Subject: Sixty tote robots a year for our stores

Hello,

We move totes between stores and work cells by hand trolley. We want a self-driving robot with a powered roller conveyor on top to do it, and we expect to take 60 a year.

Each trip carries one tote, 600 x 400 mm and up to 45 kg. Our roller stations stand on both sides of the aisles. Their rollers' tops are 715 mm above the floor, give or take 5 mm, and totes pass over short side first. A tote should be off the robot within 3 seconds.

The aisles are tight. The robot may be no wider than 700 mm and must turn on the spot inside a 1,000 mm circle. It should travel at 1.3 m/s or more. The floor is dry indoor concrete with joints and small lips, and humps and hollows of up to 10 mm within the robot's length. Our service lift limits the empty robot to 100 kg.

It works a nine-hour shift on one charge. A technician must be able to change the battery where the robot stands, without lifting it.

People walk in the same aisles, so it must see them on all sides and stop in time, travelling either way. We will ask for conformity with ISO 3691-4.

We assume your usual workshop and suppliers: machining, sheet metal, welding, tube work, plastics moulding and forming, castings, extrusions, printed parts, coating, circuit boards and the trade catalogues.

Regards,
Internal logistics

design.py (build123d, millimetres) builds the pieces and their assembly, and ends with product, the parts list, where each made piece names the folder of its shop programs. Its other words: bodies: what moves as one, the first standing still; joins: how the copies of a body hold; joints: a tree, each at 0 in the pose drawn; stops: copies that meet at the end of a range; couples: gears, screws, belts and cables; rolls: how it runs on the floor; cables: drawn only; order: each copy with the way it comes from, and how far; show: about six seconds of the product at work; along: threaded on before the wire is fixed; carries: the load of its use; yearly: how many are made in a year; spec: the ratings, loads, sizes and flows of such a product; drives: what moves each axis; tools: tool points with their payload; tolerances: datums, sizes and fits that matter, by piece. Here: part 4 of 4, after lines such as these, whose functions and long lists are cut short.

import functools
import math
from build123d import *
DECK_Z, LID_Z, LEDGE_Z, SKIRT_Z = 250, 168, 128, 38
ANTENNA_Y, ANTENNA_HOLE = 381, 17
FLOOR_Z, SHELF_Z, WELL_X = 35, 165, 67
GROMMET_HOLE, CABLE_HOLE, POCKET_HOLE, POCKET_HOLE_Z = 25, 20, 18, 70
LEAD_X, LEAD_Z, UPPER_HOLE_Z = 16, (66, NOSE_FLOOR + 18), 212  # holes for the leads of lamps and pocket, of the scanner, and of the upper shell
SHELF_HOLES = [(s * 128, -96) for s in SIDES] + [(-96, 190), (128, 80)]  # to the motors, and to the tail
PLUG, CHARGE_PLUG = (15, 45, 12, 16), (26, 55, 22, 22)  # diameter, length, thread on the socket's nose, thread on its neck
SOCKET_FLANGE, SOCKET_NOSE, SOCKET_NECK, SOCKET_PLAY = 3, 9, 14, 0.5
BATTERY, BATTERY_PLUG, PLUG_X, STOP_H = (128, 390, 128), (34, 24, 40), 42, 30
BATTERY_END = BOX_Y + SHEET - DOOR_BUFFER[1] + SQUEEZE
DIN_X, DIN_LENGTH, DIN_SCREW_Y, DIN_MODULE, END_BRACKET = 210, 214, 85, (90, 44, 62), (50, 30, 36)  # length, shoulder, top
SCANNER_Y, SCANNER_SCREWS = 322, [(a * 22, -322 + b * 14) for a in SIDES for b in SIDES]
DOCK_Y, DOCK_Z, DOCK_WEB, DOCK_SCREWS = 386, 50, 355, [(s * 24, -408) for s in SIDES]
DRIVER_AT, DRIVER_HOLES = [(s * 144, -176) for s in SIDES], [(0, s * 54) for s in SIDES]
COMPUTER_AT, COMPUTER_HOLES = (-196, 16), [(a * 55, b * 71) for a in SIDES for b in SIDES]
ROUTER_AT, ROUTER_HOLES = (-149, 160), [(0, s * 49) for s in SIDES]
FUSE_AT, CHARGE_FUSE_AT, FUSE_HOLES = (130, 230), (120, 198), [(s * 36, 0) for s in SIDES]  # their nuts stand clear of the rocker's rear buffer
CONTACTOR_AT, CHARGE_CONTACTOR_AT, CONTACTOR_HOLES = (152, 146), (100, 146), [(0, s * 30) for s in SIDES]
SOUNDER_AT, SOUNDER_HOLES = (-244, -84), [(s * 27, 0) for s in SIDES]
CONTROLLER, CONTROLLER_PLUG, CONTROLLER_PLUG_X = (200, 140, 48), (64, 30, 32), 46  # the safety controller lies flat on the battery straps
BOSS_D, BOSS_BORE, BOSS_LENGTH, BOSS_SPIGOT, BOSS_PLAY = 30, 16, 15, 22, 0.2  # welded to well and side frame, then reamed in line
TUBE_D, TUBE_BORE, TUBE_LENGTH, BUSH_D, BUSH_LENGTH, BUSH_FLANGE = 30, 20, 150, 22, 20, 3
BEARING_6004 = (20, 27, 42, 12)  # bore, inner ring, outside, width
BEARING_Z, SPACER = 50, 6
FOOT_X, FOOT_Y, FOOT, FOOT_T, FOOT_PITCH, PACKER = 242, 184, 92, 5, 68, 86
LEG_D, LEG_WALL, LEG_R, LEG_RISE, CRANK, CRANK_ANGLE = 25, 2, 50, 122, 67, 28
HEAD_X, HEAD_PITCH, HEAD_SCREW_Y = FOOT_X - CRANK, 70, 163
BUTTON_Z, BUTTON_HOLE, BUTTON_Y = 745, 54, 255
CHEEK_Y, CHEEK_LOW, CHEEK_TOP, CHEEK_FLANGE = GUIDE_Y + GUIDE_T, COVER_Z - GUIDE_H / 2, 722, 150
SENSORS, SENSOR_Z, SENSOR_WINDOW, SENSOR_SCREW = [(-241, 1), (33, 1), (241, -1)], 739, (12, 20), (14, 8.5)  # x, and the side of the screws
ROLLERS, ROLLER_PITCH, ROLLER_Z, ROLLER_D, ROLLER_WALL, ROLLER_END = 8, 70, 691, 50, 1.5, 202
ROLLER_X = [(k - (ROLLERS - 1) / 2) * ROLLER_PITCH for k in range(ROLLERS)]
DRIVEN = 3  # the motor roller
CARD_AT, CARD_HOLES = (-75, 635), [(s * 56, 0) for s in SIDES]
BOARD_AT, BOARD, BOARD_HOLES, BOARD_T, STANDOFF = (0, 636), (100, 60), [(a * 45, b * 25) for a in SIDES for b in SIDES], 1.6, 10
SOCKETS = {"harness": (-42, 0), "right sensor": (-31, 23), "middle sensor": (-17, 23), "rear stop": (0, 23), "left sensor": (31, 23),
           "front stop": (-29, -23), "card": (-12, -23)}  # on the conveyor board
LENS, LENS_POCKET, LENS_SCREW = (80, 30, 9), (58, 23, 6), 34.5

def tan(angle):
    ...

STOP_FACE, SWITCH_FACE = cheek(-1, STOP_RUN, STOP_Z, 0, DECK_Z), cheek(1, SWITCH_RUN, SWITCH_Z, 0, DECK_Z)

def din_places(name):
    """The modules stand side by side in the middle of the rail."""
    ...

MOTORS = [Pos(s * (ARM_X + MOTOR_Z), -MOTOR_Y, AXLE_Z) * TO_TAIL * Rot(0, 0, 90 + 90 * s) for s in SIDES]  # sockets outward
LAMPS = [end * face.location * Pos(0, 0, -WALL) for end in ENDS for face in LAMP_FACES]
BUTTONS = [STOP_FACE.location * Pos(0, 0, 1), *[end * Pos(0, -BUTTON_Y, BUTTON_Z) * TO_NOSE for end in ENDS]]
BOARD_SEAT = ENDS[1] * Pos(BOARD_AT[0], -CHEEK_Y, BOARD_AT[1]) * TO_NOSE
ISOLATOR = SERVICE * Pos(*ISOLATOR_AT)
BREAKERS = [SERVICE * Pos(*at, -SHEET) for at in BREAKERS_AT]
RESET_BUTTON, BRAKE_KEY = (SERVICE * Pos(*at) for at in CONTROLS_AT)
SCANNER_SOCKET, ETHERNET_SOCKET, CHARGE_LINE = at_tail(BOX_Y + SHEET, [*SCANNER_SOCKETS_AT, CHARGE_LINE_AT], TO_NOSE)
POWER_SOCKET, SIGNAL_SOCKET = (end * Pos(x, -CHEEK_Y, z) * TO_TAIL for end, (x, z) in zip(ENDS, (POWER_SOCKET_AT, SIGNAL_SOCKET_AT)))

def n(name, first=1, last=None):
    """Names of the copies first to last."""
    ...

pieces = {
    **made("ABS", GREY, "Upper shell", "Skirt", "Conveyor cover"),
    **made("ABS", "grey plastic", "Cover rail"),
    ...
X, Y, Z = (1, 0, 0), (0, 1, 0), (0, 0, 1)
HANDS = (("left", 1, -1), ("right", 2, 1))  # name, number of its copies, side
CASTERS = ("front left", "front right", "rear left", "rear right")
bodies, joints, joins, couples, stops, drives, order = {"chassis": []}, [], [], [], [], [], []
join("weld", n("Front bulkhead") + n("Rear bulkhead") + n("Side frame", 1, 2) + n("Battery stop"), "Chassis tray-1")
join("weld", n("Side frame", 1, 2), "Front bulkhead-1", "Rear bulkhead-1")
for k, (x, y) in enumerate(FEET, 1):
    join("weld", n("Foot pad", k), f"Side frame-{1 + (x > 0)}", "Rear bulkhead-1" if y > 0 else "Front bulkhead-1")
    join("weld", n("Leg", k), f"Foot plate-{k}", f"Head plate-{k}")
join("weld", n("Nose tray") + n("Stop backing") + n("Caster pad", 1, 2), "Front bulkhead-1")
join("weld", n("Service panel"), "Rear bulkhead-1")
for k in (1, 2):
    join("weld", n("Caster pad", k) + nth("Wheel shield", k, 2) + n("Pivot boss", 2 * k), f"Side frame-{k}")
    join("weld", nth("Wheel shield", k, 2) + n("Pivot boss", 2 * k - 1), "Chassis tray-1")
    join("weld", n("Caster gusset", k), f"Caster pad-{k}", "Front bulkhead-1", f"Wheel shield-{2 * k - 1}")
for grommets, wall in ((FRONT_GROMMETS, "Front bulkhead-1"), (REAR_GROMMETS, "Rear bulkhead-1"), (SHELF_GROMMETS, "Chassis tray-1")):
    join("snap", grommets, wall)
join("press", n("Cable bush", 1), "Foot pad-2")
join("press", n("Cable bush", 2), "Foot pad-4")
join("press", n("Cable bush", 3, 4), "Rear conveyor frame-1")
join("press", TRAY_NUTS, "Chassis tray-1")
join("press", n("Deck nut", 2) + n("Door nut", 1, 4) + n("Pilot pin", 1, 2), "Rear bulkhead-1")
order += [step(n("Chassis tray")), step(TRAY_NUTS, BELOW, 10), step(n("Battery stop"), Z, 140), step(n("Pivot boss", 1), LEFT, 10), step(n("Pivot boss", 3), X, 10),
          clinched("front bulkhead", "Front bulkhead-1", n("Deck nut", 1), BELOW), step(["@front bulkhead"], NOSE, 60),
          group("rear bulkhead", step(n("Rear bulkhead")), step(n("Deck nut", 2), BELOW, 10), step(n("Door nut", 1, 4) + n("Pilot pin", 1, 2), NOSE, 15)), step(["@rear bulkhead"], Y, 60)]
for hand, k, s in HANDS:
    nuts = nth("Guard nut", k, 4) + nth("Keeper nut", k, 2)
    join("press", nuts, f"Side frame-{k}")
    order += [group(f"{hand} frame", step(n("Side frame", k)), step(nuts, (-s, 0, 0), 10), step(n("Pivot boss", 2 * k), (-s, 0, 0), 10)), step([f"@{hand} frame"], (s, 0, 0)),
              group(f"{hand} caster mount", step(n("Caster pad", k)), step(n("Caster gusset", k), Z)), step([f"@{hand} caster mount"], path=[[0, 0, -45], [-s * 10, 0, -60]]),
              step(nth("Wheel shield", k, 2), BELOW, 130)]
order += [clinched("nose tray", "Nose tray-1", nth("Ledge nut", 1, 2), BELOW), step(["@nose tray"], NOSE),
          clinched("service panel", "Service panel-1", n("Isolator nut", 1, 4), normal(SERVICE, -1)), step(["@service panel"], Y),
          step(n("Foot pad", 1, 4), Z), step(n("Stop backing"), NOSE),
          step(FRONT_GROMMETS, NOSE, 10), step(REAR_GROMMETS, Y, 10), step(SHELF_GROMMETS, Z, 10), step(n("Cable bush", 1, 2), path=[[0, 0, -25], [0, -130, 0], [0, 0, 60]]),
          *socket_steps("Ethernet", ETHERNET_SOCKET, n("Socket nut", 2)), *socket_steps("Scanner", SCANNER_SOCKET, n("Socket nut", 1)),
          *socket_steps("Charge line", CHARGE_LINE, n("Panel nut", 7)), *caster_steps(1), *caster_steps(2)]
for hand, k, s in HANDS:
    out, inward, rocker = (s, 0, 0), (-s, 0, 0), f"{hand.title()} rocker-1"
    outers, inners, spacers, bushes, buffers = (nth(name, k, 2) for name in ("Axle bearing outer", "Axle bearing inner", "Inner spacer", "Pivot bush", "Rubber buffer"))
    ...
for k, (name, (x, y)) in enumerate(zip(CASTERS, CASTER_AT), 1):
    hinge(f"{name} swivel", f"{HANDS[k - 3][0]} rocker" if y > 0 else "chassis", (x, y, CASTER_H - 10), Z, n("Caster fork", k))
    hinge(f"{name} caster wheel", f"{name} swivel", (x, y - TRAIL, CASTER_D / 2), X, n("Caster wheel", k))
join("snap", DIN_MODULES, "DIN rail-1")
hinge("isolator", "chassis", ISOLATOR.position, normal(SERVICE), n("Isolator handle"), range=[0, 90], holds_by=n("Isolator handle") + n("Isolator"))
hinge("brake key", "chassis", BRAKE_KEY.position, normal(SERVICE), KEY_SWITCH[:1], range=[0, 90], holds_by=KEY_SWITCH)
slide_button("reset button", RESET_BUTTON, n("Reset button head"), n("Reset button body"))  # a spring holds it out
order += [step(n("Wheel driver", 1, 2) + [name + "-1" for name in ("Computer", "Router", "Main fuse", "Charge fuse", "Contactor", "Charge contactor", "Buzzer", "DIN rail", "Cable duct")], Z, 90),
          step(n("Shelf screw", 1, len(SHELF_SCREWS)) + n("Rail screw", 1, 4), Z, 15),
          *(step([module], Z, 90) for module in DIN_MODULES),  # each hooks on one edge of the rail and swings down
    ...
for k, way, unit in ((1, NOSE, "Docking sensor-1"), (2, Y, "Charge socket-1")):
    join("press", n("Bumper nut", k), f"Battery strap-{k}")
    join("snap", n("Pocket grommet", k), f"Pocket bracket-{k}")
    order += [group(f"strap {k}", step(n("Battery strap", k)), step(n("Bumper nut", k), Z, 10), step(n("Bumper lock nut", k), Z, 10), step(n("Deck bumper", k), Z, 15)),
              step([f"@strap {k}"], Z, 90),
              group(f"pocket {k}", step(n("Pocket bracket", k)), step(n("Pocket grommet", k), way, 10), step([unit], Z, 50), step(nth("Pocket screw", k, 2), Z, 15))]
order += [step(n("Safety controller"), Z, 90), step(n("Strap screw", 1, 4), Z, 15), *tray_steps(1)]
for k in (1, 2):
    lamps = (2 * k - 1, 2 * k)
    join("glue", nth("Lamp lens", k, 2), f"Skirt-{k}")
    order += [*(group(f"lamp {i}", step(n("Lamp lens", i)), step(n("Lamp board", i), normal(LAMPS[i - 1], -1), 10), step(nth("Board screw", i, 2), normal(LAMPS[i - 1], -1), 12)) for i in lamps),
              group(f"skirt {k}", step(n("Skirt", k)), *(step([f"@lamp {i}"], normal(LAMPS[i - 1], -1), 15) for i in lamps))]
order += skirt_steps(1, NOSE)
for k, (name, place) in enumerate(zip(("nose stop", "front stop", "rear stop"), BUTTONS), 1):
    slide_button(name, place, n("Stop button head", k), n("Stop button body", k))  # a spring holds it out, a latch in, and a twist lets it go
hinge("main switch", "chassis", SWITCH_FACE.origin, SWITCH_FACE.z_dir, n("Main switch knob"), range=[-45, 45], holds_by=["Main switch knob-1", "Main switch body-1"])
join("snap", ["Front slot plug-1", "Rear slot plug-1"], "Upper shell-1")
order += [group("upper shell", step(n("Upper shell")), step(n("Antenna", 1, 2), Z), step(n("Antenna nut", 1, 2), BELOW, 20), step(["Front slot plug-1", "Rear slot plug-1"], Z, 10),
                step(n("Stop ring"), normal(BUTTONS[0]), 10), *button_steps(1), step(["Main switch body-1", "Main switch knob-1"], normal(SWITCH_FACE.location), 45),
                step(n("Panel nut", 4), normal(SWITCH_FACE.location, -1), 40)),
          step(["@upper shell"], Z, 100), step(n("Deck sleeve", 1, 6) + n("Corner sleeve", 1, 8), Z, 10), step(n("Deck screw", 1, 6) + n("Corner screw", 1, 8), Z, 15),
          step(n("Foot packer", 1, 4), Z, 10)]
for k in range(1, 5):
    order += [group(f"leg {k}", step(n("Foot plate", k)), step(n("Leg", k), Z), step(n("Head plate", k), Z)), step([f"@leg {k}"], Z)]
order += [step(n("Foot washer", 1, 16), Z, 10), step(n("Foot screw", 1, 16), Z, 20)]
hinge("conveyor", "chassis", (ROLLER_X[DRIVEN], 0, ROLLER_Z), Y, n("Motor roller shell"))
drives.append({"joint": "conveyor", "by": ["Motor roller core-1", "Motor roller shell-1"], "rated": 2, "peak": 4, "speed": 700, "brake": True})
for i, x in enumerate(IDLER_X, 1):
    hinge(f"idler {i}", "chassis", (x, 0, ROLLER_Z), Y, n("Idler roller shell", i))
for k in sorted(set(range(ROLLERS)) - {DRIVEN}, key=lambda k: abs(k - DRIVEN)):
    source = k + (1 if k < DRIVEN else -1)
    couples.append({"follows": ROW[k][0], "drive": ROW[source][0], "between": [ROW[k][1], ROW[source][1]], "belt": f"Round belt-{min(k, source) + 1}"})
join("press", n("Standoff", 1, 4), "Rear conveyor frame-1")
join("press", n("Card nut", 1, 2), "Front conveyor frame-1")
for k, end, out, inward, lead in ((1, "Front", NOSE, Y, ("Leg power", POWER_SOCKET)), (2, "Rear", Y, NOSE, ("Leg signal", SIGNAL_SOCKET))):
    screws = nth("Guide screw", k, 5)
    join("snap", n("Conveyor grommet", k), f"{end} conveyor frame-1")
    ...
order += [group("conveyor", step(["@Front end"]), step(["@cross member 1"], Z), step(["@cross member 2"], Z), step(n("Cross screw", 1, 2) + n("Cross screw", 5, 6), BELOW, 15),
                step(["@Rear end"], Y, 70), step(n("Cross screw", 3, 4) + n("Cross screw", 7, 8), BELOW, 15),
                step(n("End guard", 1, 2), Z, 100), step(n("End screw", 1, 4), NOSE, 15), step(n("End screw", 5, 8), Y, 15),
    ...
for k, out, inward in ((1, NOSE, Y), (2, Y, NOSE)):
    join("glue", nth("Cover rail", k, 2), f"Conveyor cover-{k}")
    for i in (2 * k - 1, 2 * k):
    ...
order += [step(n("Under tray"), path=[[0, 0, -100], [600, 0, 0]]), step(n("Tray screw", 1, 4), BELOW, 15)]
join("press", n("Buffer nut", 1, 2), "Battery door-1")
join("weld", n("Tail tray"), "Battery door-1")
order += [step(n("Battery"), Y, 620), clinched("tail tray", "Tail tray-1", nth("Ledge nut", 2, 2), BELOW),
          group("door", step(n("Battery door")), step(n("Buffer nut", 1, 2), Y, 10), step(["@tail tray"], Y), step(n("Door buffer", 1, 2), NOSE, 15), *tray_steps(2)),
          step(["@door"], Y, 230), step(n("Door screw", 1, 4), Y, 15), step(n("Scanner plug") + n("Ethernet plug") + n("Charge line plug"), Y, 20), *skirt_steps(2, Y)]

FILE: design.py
# Supply rails
#   battery   25.6 V, 50 A: battery plug, main fuse, isolator, terminal block, in 10 mm2 cores
#   charge    29.2 V, 20 A: socket at the tail, charge line plug, charge contactor, 30 A charge fuse, and the main fuse on the battery's side of the isolator,
#             in 6 mm2 cores. The charger's pilot feeds the coil through the battery's own contact: the open socket is dead, and the battery can end a charge.
#             With the isolator locked off, a charger reaches the battery and nothing else
#   traction  25.6 V, 2 x 21 A peak: terminal block, contactor, both wheel drivers, in 6 mm2 cores; the precharge relay bridges the contactor for 0.3 s before it closes
#   conveyor  25.6 V, 10 A: contactor, lower circuit breaker, conveyor relay, leg terminals, up the left leg, 16 A power plug, roller drive card, in 1.5 mm2 cores
#   logic     25.6 V, 10 A: isolator, upper circuit breaker, terminal block, out to the main switch and back; converter, signal fuse and safety controller, in 1.5 mm2 cores.
#             The controller's limited outputs feed the drivers' logic, scanners, lamps, buzzer and coils. It stays on through a stop, so the encoders keep counting
#   signal    25.6 V, 1 A: signal fuse, leg terminals, up the right leg, 8-pole 2 A plug, conveyor board, in eight 0.25 mm2 cores: supply, RS-485 and four stop lines
#   12 V, 5 A: converter, computer and router; the docking sensor hangs on the computer.   5 V, 0.1 A: made on the conveyor board
# Loads and inputs
#   each wheel driver: commands by CANopen from the computer; logic supply, STO and brake release from the safety controller
#   each wheel motor and its brake: motor and brake outputs of its driver, in one cable
#   each encoder: one output to the feedback input of its driver, the other to the speed monitor of the safety controller, which chooses the scanners' fields by it
#   each scanner: OSSD outputs and field inputs to the safety controller; range data by Ethernet to the computer, which maps and finds its place with them
#   motor roller with brake and Hall encoder: roller drive card, which the conveyor board starts and reverses. The board feeds the common plus of the card's
#   isolated inputs from the signal rail and pulls each input to 0 V, in three cores
#   three tote sensors: inputs of the conveyor board, which the computer polls by RS-485
#   three stop buttons, two channels each: safe inputs of the safety controller; the two on the conveyor pass its board and the signal plug
#   battery: state of charge, current and temperature by CAN to the computer. A bridge in the charger's plug tells the safety controller, which then keeps STO on
# Stops and controls
#   a scanner field: the drivers ramp down at 1.8 m/s2 under the speed monitor, then STO, and the brakes close on standing wheels; the contactor stays in
#   a stop button: the same ramp, then the contactor drops too, which cuts traction and conveyor. On a fault STO, brakes and contactor act at once
#   the conveyor relay: the safety controller closes it for a transfer only, with the wheels standing, STO on and the docked fields free, and gives the wheels
#   back only when its mirror contact shows it open. In travel and in every stop the card is dead, and the motor roller's brake holds the tote
#   main switch: off, manual, automatic. The blue button resets a stop as it is let go, and moves nothing
#   the brake key: its two contacts go to the safety controller alone, which opens the brakes only in manual, from standstill and with STO on, and closes them
#   again above 0.3 m/s, on a stop button, or when the contacts disagree. With no power at all the brakes slip at a push of 240 N
# A cable of several cores is drawn as one, without its lugs, ties, service loops and most of its plugs
RED, BLUE, SHEATH, GREEN = "red plastic", "blue plastic", "black rubber", "green plastic"
BEND = 3.3  # radius of a cable's bends, in diameters
PLUG_AT, PLUG_TOP = (PLUG_X, BATTERY_END + BATTERY_PLUG[1] / 2), FLOOR_Z + BATTERY[2] - 6
DRIVER_TOP, FUSE_TOP, CONTACTOR_TOP, ROUTER_TOP = (SHELF_Z + high for high in (36, 26, 50, 28))
cables = []


def cable(d, finish, *corners, ends_on="chassis"):
    """A cable laid from corner to corner; its end lies on the body named."""
    points = [Vector(c) for c in corners]
    ways = [(b - a).normalized() for a, b in zip(points, points[1:])]
    through = [(points[0], ways[0])]
    for p, a, b in zip(points[1:], ways, ways[1:]):
        reach = BEND * d * tan(a.get_angle(b) / 2)
        through += [(p - a * reach, a), (p + b * reach, b)]
    through.append((points[-1], ways[-1]))
    cables.append({"d": d, "finish": finish, "through": [[ends_on if k == len(through) - 1 else "chassis", [round(v, 2) for v in p], [round(v, 4) for v in way]]
                                                         for k, (p, way) in enumerate(through)]})


def wire(d, finish, start, moves, end, **more):
    """A cable that runs along the axes between the corners at its ends: "z230" goes to that height, a bare "x" to the x of its end, and a comma joins two moves into a slant."""
    corners = list(start)
    for move in moves.split():
        to = {"xyz".index(word[0]): word[1:] for word in move.split(",")}
        corners.append([float(to[k] or tuple(end[0])[k]) if k in to else v for k, v in enumerate(corners[-1])])
    cable(d, finish, *corners[:-1], *end, **more)

def din(name, side, y, z):
    """A terminal in the inner (-1) or outer (1) end face of a module, so far from its middle."""
    return [(DIN_X + side * DIN_MODULE[0] / 2, din_places(name)[0].position.Y + y, z)]


def unit(at, x, y, z):
    """A terminal of a unit on the shelf, so far from its middle."""
    return [(at[0] + x, at[1] + y, z)]


def controller(x, end, z):
    """A terminal in a front (-1) or rear (1) plug of the safety controller."""
    return [(x, end * (CONTROLLER[1] / 2 + CONTROLLER_PLUG[1]), z)]


def in_socket(place, u=0, v=0):
    """A terminal in the back of a panel socket."""
    return [(place * Pos(u, v, -SOCKET_NECK)).position]


def in_plug(place, size, u=0, v=0):
    """Where a lead leaves the plug on that socket."""
    return [(place * Pos(u, v, SOCKET_FLANGE + 1 + size[1])).position]


def back(place, u, v, z, length=20):
    """A terminal in the back of a control on a slanted face."""
    return lead_in(place * Pos(u, v), z, length)


def pocket(x, z):
    """A terminal of the charge socket, and the way from it through the bracket's grommet."""
    return [(x, y, POCKET_HOLE_Z + z) for y in (DOCK_WEB - 15, DOCK_Y - 26)]


def to_motor(side, u, v, z, lane, socket_at):
    """Down through a shelf, outward, and back to a socket of the motor in a loop that gives with the rocker."""
    (x, y), at = SHELF_HOLES[side > 0], (MOTORS[side > 0] * Pos(socket_at)).position
    return [(x + side * u, y + v, z), (side * lane, y + v, z), (side * lane, at.Y, at.Z), at]


def lead_in(place, z, length):
    """The last two corners of a cable that meets the back of a unit, at z on its axis."""
    return [(place * Pos(0, 0, z - length)).position, (place * Pos(0, 0, z)).position]


def socket(name, y):
    """The first two corners of a cable that leaves the conveyor board and turns at y."""
    at = (BOARD_SEAT * Pos(*SOCKETS[name], STANDOFF + BOARD_T)).position
    return [at, (at.X, y, at.Z)]


def up_leg(side):
    """The two corners of a rear leg's crank."""
    knee = DECK_Z + FOOT_T + LEG_RISE
    return [(side * FOOT_X, FOOT_Y, knee), (side * HEAD_X, FOOT_Y, knee + CRANK / tan(CRANK_ANGLE))]


POWER_PLUG, SIGNAL_PLUG = in_plug(POWER_SOCKET, PLUG)[0], in_plug(SIGNAL_SOCKET, PLUG)[0]
TO_POWER_PLUG = [*up_leg(-1), (-HEAD_X, FOOT_Y, POWER_PLUG.Z), POWER_PLUG]
TO_SIGNAL_PLUG = [*up_leg(1), (HEAD_X, FOOT_Y, 614), (HEAD_X, 128, 614), (SIGNAL_PLUG.X, 128, SIGNAL_PLUG.Z), SIGNAL_PLUG]

# Battery and traction
wire(6, RED, unit(PLUG_AT, 10, 0, PLUG_TOP), "z214 x76,y200 x120 x,y z", unit(FUSE_AT, 20, 0, FUSE_TOP))
wire(6, RED, unit(FUSE_AT, -20, 4, FUSE_TOP), "z212 y262 y276,z y288 x,y296 y", back(ISOLATOR, -8, -4, -40))
wire(6, RED, din("Terminal block", -1, 16, 202), "x144 y118,z230 y192 x164,y212 y232 y262,z x y", back(ISOLATOR, 8, -4, -40))
wire(6, BLUE, unit(PLUG_AT, 0, 0, PLUG_TOP), "z y154 x106,y x", din("Terminal block", -1, 16, 178))
wire(6, RED, din("Terminal block", -1, -6, 202), "x148 x114,z236 y108 x,y z", unit(CONTACTOR_AT, -14, -14, CONTACTOR_TOP))
wire(5, RED, unit(CONTACTOR_AT, 14, -14, CONTACTOR_TOP), "z232 y z", unit(DRIVER_AT[1], 22, -34, DRIVER_TOP))
wire(5, RED, unit(CONTACTOR_AT, 4, 0, CONTACTOR_TOP), "z232 y50 x-102 y x,z212 z", unit(DRIVER_AT[0], 22, -34, DRIVER_TOP))
wire(5, BLUE, din("Terminal block", -1, -6, 190), "x128 y-88 x,z218 y z", unit(DRIVER_AT[1], 12, -34, DRIVER_TOP))
wire(5, BLUE, din("Terminal block", -1, -16, 202), "x154 x132,z224 x-114 y-192 x,y z", unit(DRIVER_AT[0], 12, -34, DRIVER_TOP))
wire(3, RED, din("Terminal block", 1, -6, 178), "x266 y x", din("Precharge relay", 1, -3, 178))
wire(3, RED, din("Precharge relay", -1, 5, 202), "x154 z226 x180,y74 y136 x,y z", unit(CONTACTOR_AT, 16, 2, CONTACTOR_TOP))

# Charging: to the socket beside the door, and from its plug to the pocket
wire(4.5, RED, unit(FUSE_AT, -24, -8, FUSE_TOP), "z208 x,y z", unit(CHARGE_FUSE_AT, -24, -8, FUSE_TOP))
wire(4.5, RED, unit(CHARGE_FUSE_AT, 20, 0, FUSE_TOP), "z206 x124,z232 x y z", unit(CHARGE_CONTACTOR_AT, 0, 14, CONTACTOR_TOP))
wire(4.5, RED, unit(CHARGE_CONTACTOR_AT, 0, -14, CONTACTOR_TOP), "z232 y76 x,z210 z156 y162 y226,z y", in_socket(CHARGE_LINE, 5, 0))
wire(4.5, BLUE, din("Terminal block", -1, 6, 178), "x z136 y182 y226,z y", in_socket(CHARGE_LINE, -5, 0))
wire(3, SHEATH, unit(CHARGE_CONTACTOR_AT, -12, -23, 190), "y112 x y78 z140 y184 y226,z y", in_socket(CHARGE_LINE, 0, 6))  # pilot, to the coil
wire(3, SHEATH, unit(CHARGE_CONTACTOR_AT, -23, 10, 190), "x52 y x,z168 z", unit(PLUG_AT, -12, -4, PLUG_TOP))  # and on, to the battery's contact
wire(3, SHEATH, controller(46, 1, 202), "y112 x66,z222 x130 y76,z186 z136 x116,y90 y214 z x,y226 y", in_socket(CHARGE_LINE, 0, -6))  # bridge in the charger's plug
wire(4.5, RED, in_plug(CHARGE_LINE, CHARGE_PLUG, 5, 0), "y x100,z x", pocket(3, 0))
wire(4.5, BLUE, in_plug(CHARGE_LINE, CHARGE_PLUG, -5, 0), "y334 x110,z x32 x20,y322 x y", pocket(-3, 0))
wire(3, SHEATH, in_plug(CHARGE_LINE, CHARGE_PLUG, 0, 6), "y320 x54 x30,z x y", pocket(0, 4))
wire(3, SHEATH, in_plug(CHARGE_LINE, CHARGE_PLUG, 0, -6), "y320 x108,z x y", pocket(0, -4))

# Conveyor, logic and 12 V
wire(3, RED, unit(CONTACTOR_AT, 14, 14, CONTACTOR_TOP), "z226 y218 y238,z206 y252 y268,z x y", back(BREAKERS[1], 8, 0, -36))
wire(3, RED, din("Conveyor relay", -1, -3, 202), "x150 y46,z226 y202 x170,z206 y288 x,z y", back(BREAKERS[1], -8, 0, -36))
wire(3, RED, din("Conveyor relay", -1, 5, 178), "x154 y x", din("Leg terminals", -1, 16, 178))
wire(3, BLUE, din("Terminal block", 1, -16, 190), "x268 y x", din("Leg terminals", 1, 16, 190))
wire(6, SHEATH, din("Leg terminals", -1, 16, 202), "x142 y64 x88,y118 x y z", TO_POWER_PLUG)
cable(3, RED, *back(ISOLATOR, -10, 10, -40, 12)[::-1], *back(BREAKERS[0], 8, 0, -36, 13))
wire(3, RED, din("Terminal block", -1, 6, 202), "x136 x110,z228 y200 y210,z y x", back(BREAKERS[0], -8, 0, -36))
wire(4, RED, din("Terminal block", -1, 6, 190), "x142 x110,y48 y-126 x88,y-148 y-228 y-250,z y x", back(SWITCH_FACE.location, 0, 5, -38))  # two cores, out and back
wire(4, SHEATH, din("Terminal block", 1, -6, 190), "x272 y x", din("Converter", 1, 20, 190))
wire(4, SHEATH, din("Terminal block", -1, -6, 178), "x108 x82,y94 y114 x,z y", controller(58, 1, 202))
wire(3, RED, din("Terminal block", 1, -16, 202), "x268 y x", din("Signal fuse", 1, 0, 202))
wire(3, RED, din("Signal fuse", -1, 0, 190), "x152 y x", din("Leg terminals", -1, -6, 190))
wire(6, "grey plastic", din("Leg terminals", 1, 16, 202), "x276 y150 x,y z", TO_SIGNAL_PLUG)
wire(4, SHEATH, din("Converter", -1, 0, 202), "x116 x100,z218 x-112 x,z y", unit(COMPUTER_AT, 66, -64, 200))
wire(4, SHEATH, din("Converter", -1, 10, 202), "x110 y74 x78,z170 x-24 x-80,y x-92 x-104,z x", unit(ROUTER_AT, 35, -30, 182))

# Motors with their brakes, and encoders
wire(7, "orange plastic", unit(DRIVER_AT[0], 20, 32, DRIVER_TOP), "z226 y z", to_motor(-1, -4, 0, 125, 210, (-42, 0, -90)), ends_on="left rocker")
wire(5, GREEN, unit(DRIVER_AT[0], 12, 36, DRIVER_TOP), "z228 y z", to_motor(-1, 4, -4, 133, 218, (-33, -7, -121)), ends_on="left rocker")
wire(5, GREEN, controller(-70, -1, 182), "y-118 z218 x-96,y x z", to_motor(-1, 4, 4, 133, 226, (-33, 7, -121)), ends_on="left rocker")
wire(7, "orange plastic", unit(DRIVER_AT[1], -20, 32, DRIVER_TOP), "z226 y z", to_motor(1, -4, 0, 125, 210, (-42, 0, -90)), ends_on="right rocker")
wire(5, GREEN, unit(DRIVER_AT[1], -12, 36, DRIVER_TOP), "z228 y z", to_motor(1, 4, -4, 133, 218, (-33, 7, -121)), ends_on="right rocker")
wire(5, GREEN, controller(70, -1, 182), "y-118 z218 x96,y x z", to_motor(1, 4, 4, 133, 226, (-33, -7, -121)), ends_on="right rocker")

# From the safety controller
wire(3, SHEATH, controller(70, 1, 192), "y112 x92,z214 x150 y52 y,z x", din("Precharge relay", -1, -3, 202))  # coil of the precharge relay
wire(4, SHEATH, controller(70, 1, 202), "y114 x86,z218 x98 x148,y64 y46 y,z x", din("Conveyor relay", -1, 5, 202))  # coil and mirror contact of the conveyor relay
wire(4, SHEATH, controller(58, 1, 192), "y120 x78 x90,y108 x104 x116,z x y", unit(CONTACTOR_AT, -16, -23, 204))  # coil and mirror contact of the contactor
wire(3, SHEATH, controller(-70, -1, 202), "y-112 x-186 x-206,z y x", unit(SOUNDER_AT, 21, 0, 182))  # buzzer
wire(4, GREEN, controller(-70, 1, 202), "y114 x-86,z218 x y96,z y", unit(COMPUTER_AT, 66, 64, 200))  # Ethernet
wire(5, SHEATH, controller(58, -1, 202), "y x82,z x", unit(DRIVER_AT[1], -35, 12, 178))  # logic supply, STO and brake release
wire(5, SHEATH, unit(DRIVER_AT[1], -35, -8, 178), "x", unit(DRIVER_AT[0], 35, -8, 178))  # and on, with the CANopen pair
wire(4, SHEATH, controller(70, -1, 192), "y-116 x92,z214 y-282 x146 x158,z x y", back(SWITCH_FACE.location, 0, -5, -38))  # manual or automatic
wire(4, SHEATH, controller(46, 1, 192), "y242 x82 x106,z216 y x122,z x", back(RESET_BUTTON, 0, -4, -38, 16))
wire(4, SHEATH, controller(58, 1, 182), "y134 y170,z218 x170 y x188,z x", back(BRAKE_KEY, 0, -4, -38, 16))
wire(4, SHEATH, controller(-58, -1, 192), "y-226 y-242,z x-80 x-136,y x", back(BUTTONS[0], 0, 0, -38))
wire(4, SHEATH, controller(58, -1, 182), "y-116 x148 y-50 y,z x", din("Leg terminals", -1, -16, 202))  # four stop lines
wire(5, "yellow plastic", controller(34, -1, 182), "y-182 z x,y-200 y", [(LEAD_X, 44 - SCANNER_Y, LEAD_Z[1])])
wire(5, "yellow plastic", controller(-70, 1, 192), "y190 x,z150 z y", in_socket(SCANNER_SOCKET))
wire(5, "yellow plastic", in_plug(SCANNER_SOCKET, PLUG), "y316 x-80 x-24,y260 x-8 x,z y", [(LEAD_X, SCANNER_Y - 44, LEAD_Z[1])])
wire(4, SHEATH, controller(-22, -1, 182), "y-172 y-238,z116 z y x", back(LAMPS[0], 0, 0, -LENS[2] - BOARD_T, 35))
wire(4, SHEATH, controller(22, -1, 182), "y-172 y-238,z116 z y x", back(LAMPS[1], 0, 0, -LENS[2] - BOARD_T, 35))
wire(4, SHEATH, controller(34, 1, 192), "y114 x52,z174 x74 x104,y84 x116 x138,z152 y196 z x,y216 y", back(LAMPS[2], 0, 0, -LENS[2] - BOARD_T, 35))
wire(4, SHEATH, controller(-70, 1, 182), "y162 x-92,y184 z x,y210 y", back(LAMPS[3], 0, 0, -LENS[2] - BOARD_T, 35))

# From the computer and the router
wire(4, SHEATH, unit(COMPUTER_AT, 2, -64, 200), "y-142 y,z x", unit(DRIVER_AT[0], -35, 12, 178))  # CANopen
wire(4, SHEATH, unit(COMPUTER_AT, 44, -64, 200), "y-62 x-134,z218 x148 y-46,z y x", din("Leg terminals", -1, -6, 202))  # RS-485
wire(5, GREEN, unit(COMPUTER_AT, 66, -64, 184), "y-80 x,y-194 z y", [(-LEAD_X, 44 - SCANNER_Y, LEAD_Z[1])])  # range data
wire(5, GREEN, unit(COMPUTER_AT, 66, 64, 184), "y98 x-98,y130 y196 z136 x,z y", in_socket(ETHERNET_SOCKET))
wire(5, GREEN, in_plug(ETHERNET_SOCKET, PLUG), "y316 x-124,z74 x-38 x20,y258 z x y", [(-LEAD_X, SCANNER_Y - 44, LEAD_Z[1])])
wire(4, SHEATH, unit(COMPUTER_AT, 2, 64, 184), "y x z", unit(PLUG_AT, -10, 4, PLUG_TOP))  # the battery's CAN
wire(4, SHEATH, unit(COMPUTER_AT, 44, -64, 184), "y-124 x-96 x-28,y-192 z x-12,y-208 y-330 x,y-342 y", [(0, 24 - DOCK_Y, POCKET_HOLE_Z)])  # docking sensor
wire(4, GREEN, unit(COMPUTER_AT, 30, 64, 184), "y", unit(ROUTER_AT, -17, -42, 184))
wire(3, SHEATH, unit(ROUTER_AT, 23, -30, ROUTER_TOP), "z212 x-102,y106 y-234 x,y-336 y z", [(0, -ANTENNA_Y, DECK_Z - 16)])
wire(3, SHEATH, unit(ROUTER_AT, 23, 30, ROUTER_TOP), "z206 x-82,y234 y x z", [(0, ANTENNA_Y, DECK_Z - 16)])

# In the conveyor
for finish, v in ((RED, 3), (BLUE, -3)):
    wire(3, finish, in_socket(POWER_SOCKET, 0, v), "y-236 x-150 x-140,y x", [(CARD_AT[0] - 49, -226, POWER_PLUG.Z - v)])
wire(6, "grey plastic", in_socket(SIGNAL_SOCKET), "y x", socket("harness", 244)[::-1])
cable(5, SHEATH, (ROLLER_X[DRIVEN], -CHEEK_Y - 14, ROLLER_Z), (ROLLER_X[DRIVEN], -246, ROLLER_Z), (-90, -226, ROLLER_Z), (-90, -226, CARD_AT[1] + 25))  # motor roller
for name, (x, side) in zip(("left sensor", "right sensor"), SENSORS[::2]):
    cable(3, SHEATH, *socket(name, 236), (-side * 100, 236, 710), (-side * 100, 220, 773), (x + 6 * side, 220, 773), (x + 6 * side, 213, SENSOR_Z + 13))
cable(3, SHEATH, *socket("middle sensor", 236), (SENSORS[1][0], 236, SENSOR_Z), (SENSORS[1][0], CHEEK_Y + 10, SENSOR_Z))
cable(4, SHEATH, *socket("rear stop", 240), (0, 226, 710), (0, 226, BUTTON_Z - 10))
cable(4, SHEATH, *socket("front stop", 234), (110, 234, 613), (HEAD_X - 3, 228, 631), (HEAD_X - 3, -226, 631), (110, -226, 660), (0, -226, 705), (0, -226, BUTTON_Z - 10))
cable(4, SHEATH, *socket("card", 241), (30, 241, 645), (HEAD_X + 3, 241, 645), (HEAD_X + 3, 214, 630), (HEAD_X + 3, -234, 630), (CARD_AT[0] + 100, -226, 630), (CARD_AT[0] + 49, -226, 630))

product = {
    "name": "Autonomous mobile robot with a roller conveyor for totes", "yearly": 60, "pieces": pieces,
    "bodies": bodies, "joins": joins, "joints": joints, "stops": stops, "couples": couples, "drives": drives, "cables": cables, "order": order,
    "rolls": {"along": list(Y), "wheels": [[f"{hand} wheel", f"Wheel tyre-{k}"] for hand, k, _ in HANDS] + [[f"{name} caster wheel", f"Caster wheel-{k}"] for k, name in enumerate(CASTERS, 1)]},
    "tools": [{"on": "Motor roller core-1", "at": [ROLLER_X[DRIVEN], 0, ROLLER_Z], "payload_kg": 45}],  # the tote lies on all eight rollers
    "carries": [{"on": n("Idler roller shell", 1, 7) + n("Motor roller shell"), "newtons": 450}],
    "show": [{"move": {"roll": 600}, "seconds": 2}, {"light": True, "seconds": 0.4}, {"move": {"conveyor": 1080}, "seconds": 1.6, "steady": True},
             {"move": {"roll": 0}, "seconds": 2}],
    # Seats of bearings, bushes and pins
    "tolerances": {"Bearing housing": {"features": [{"at": [BEARING_6004[2] / 2, 0, BEARING_Z + 6], "size": "H7"}]},
                   "Pivot boss": {"features": [{"at": [BOSS_BORE / 2, 0, BOSS_LENGTH / 2], "size": "H7"}]},
                   "Pivot tube": {"features": [{"at": [BUSH_D / 2, 0, z], "size": "H7"} for z in (10, TUBE_LENGTH - 10)]}},
    "spec": {"grams": 95000, "volts": 25.6, "watts": 100, "run_hours": 9},
}
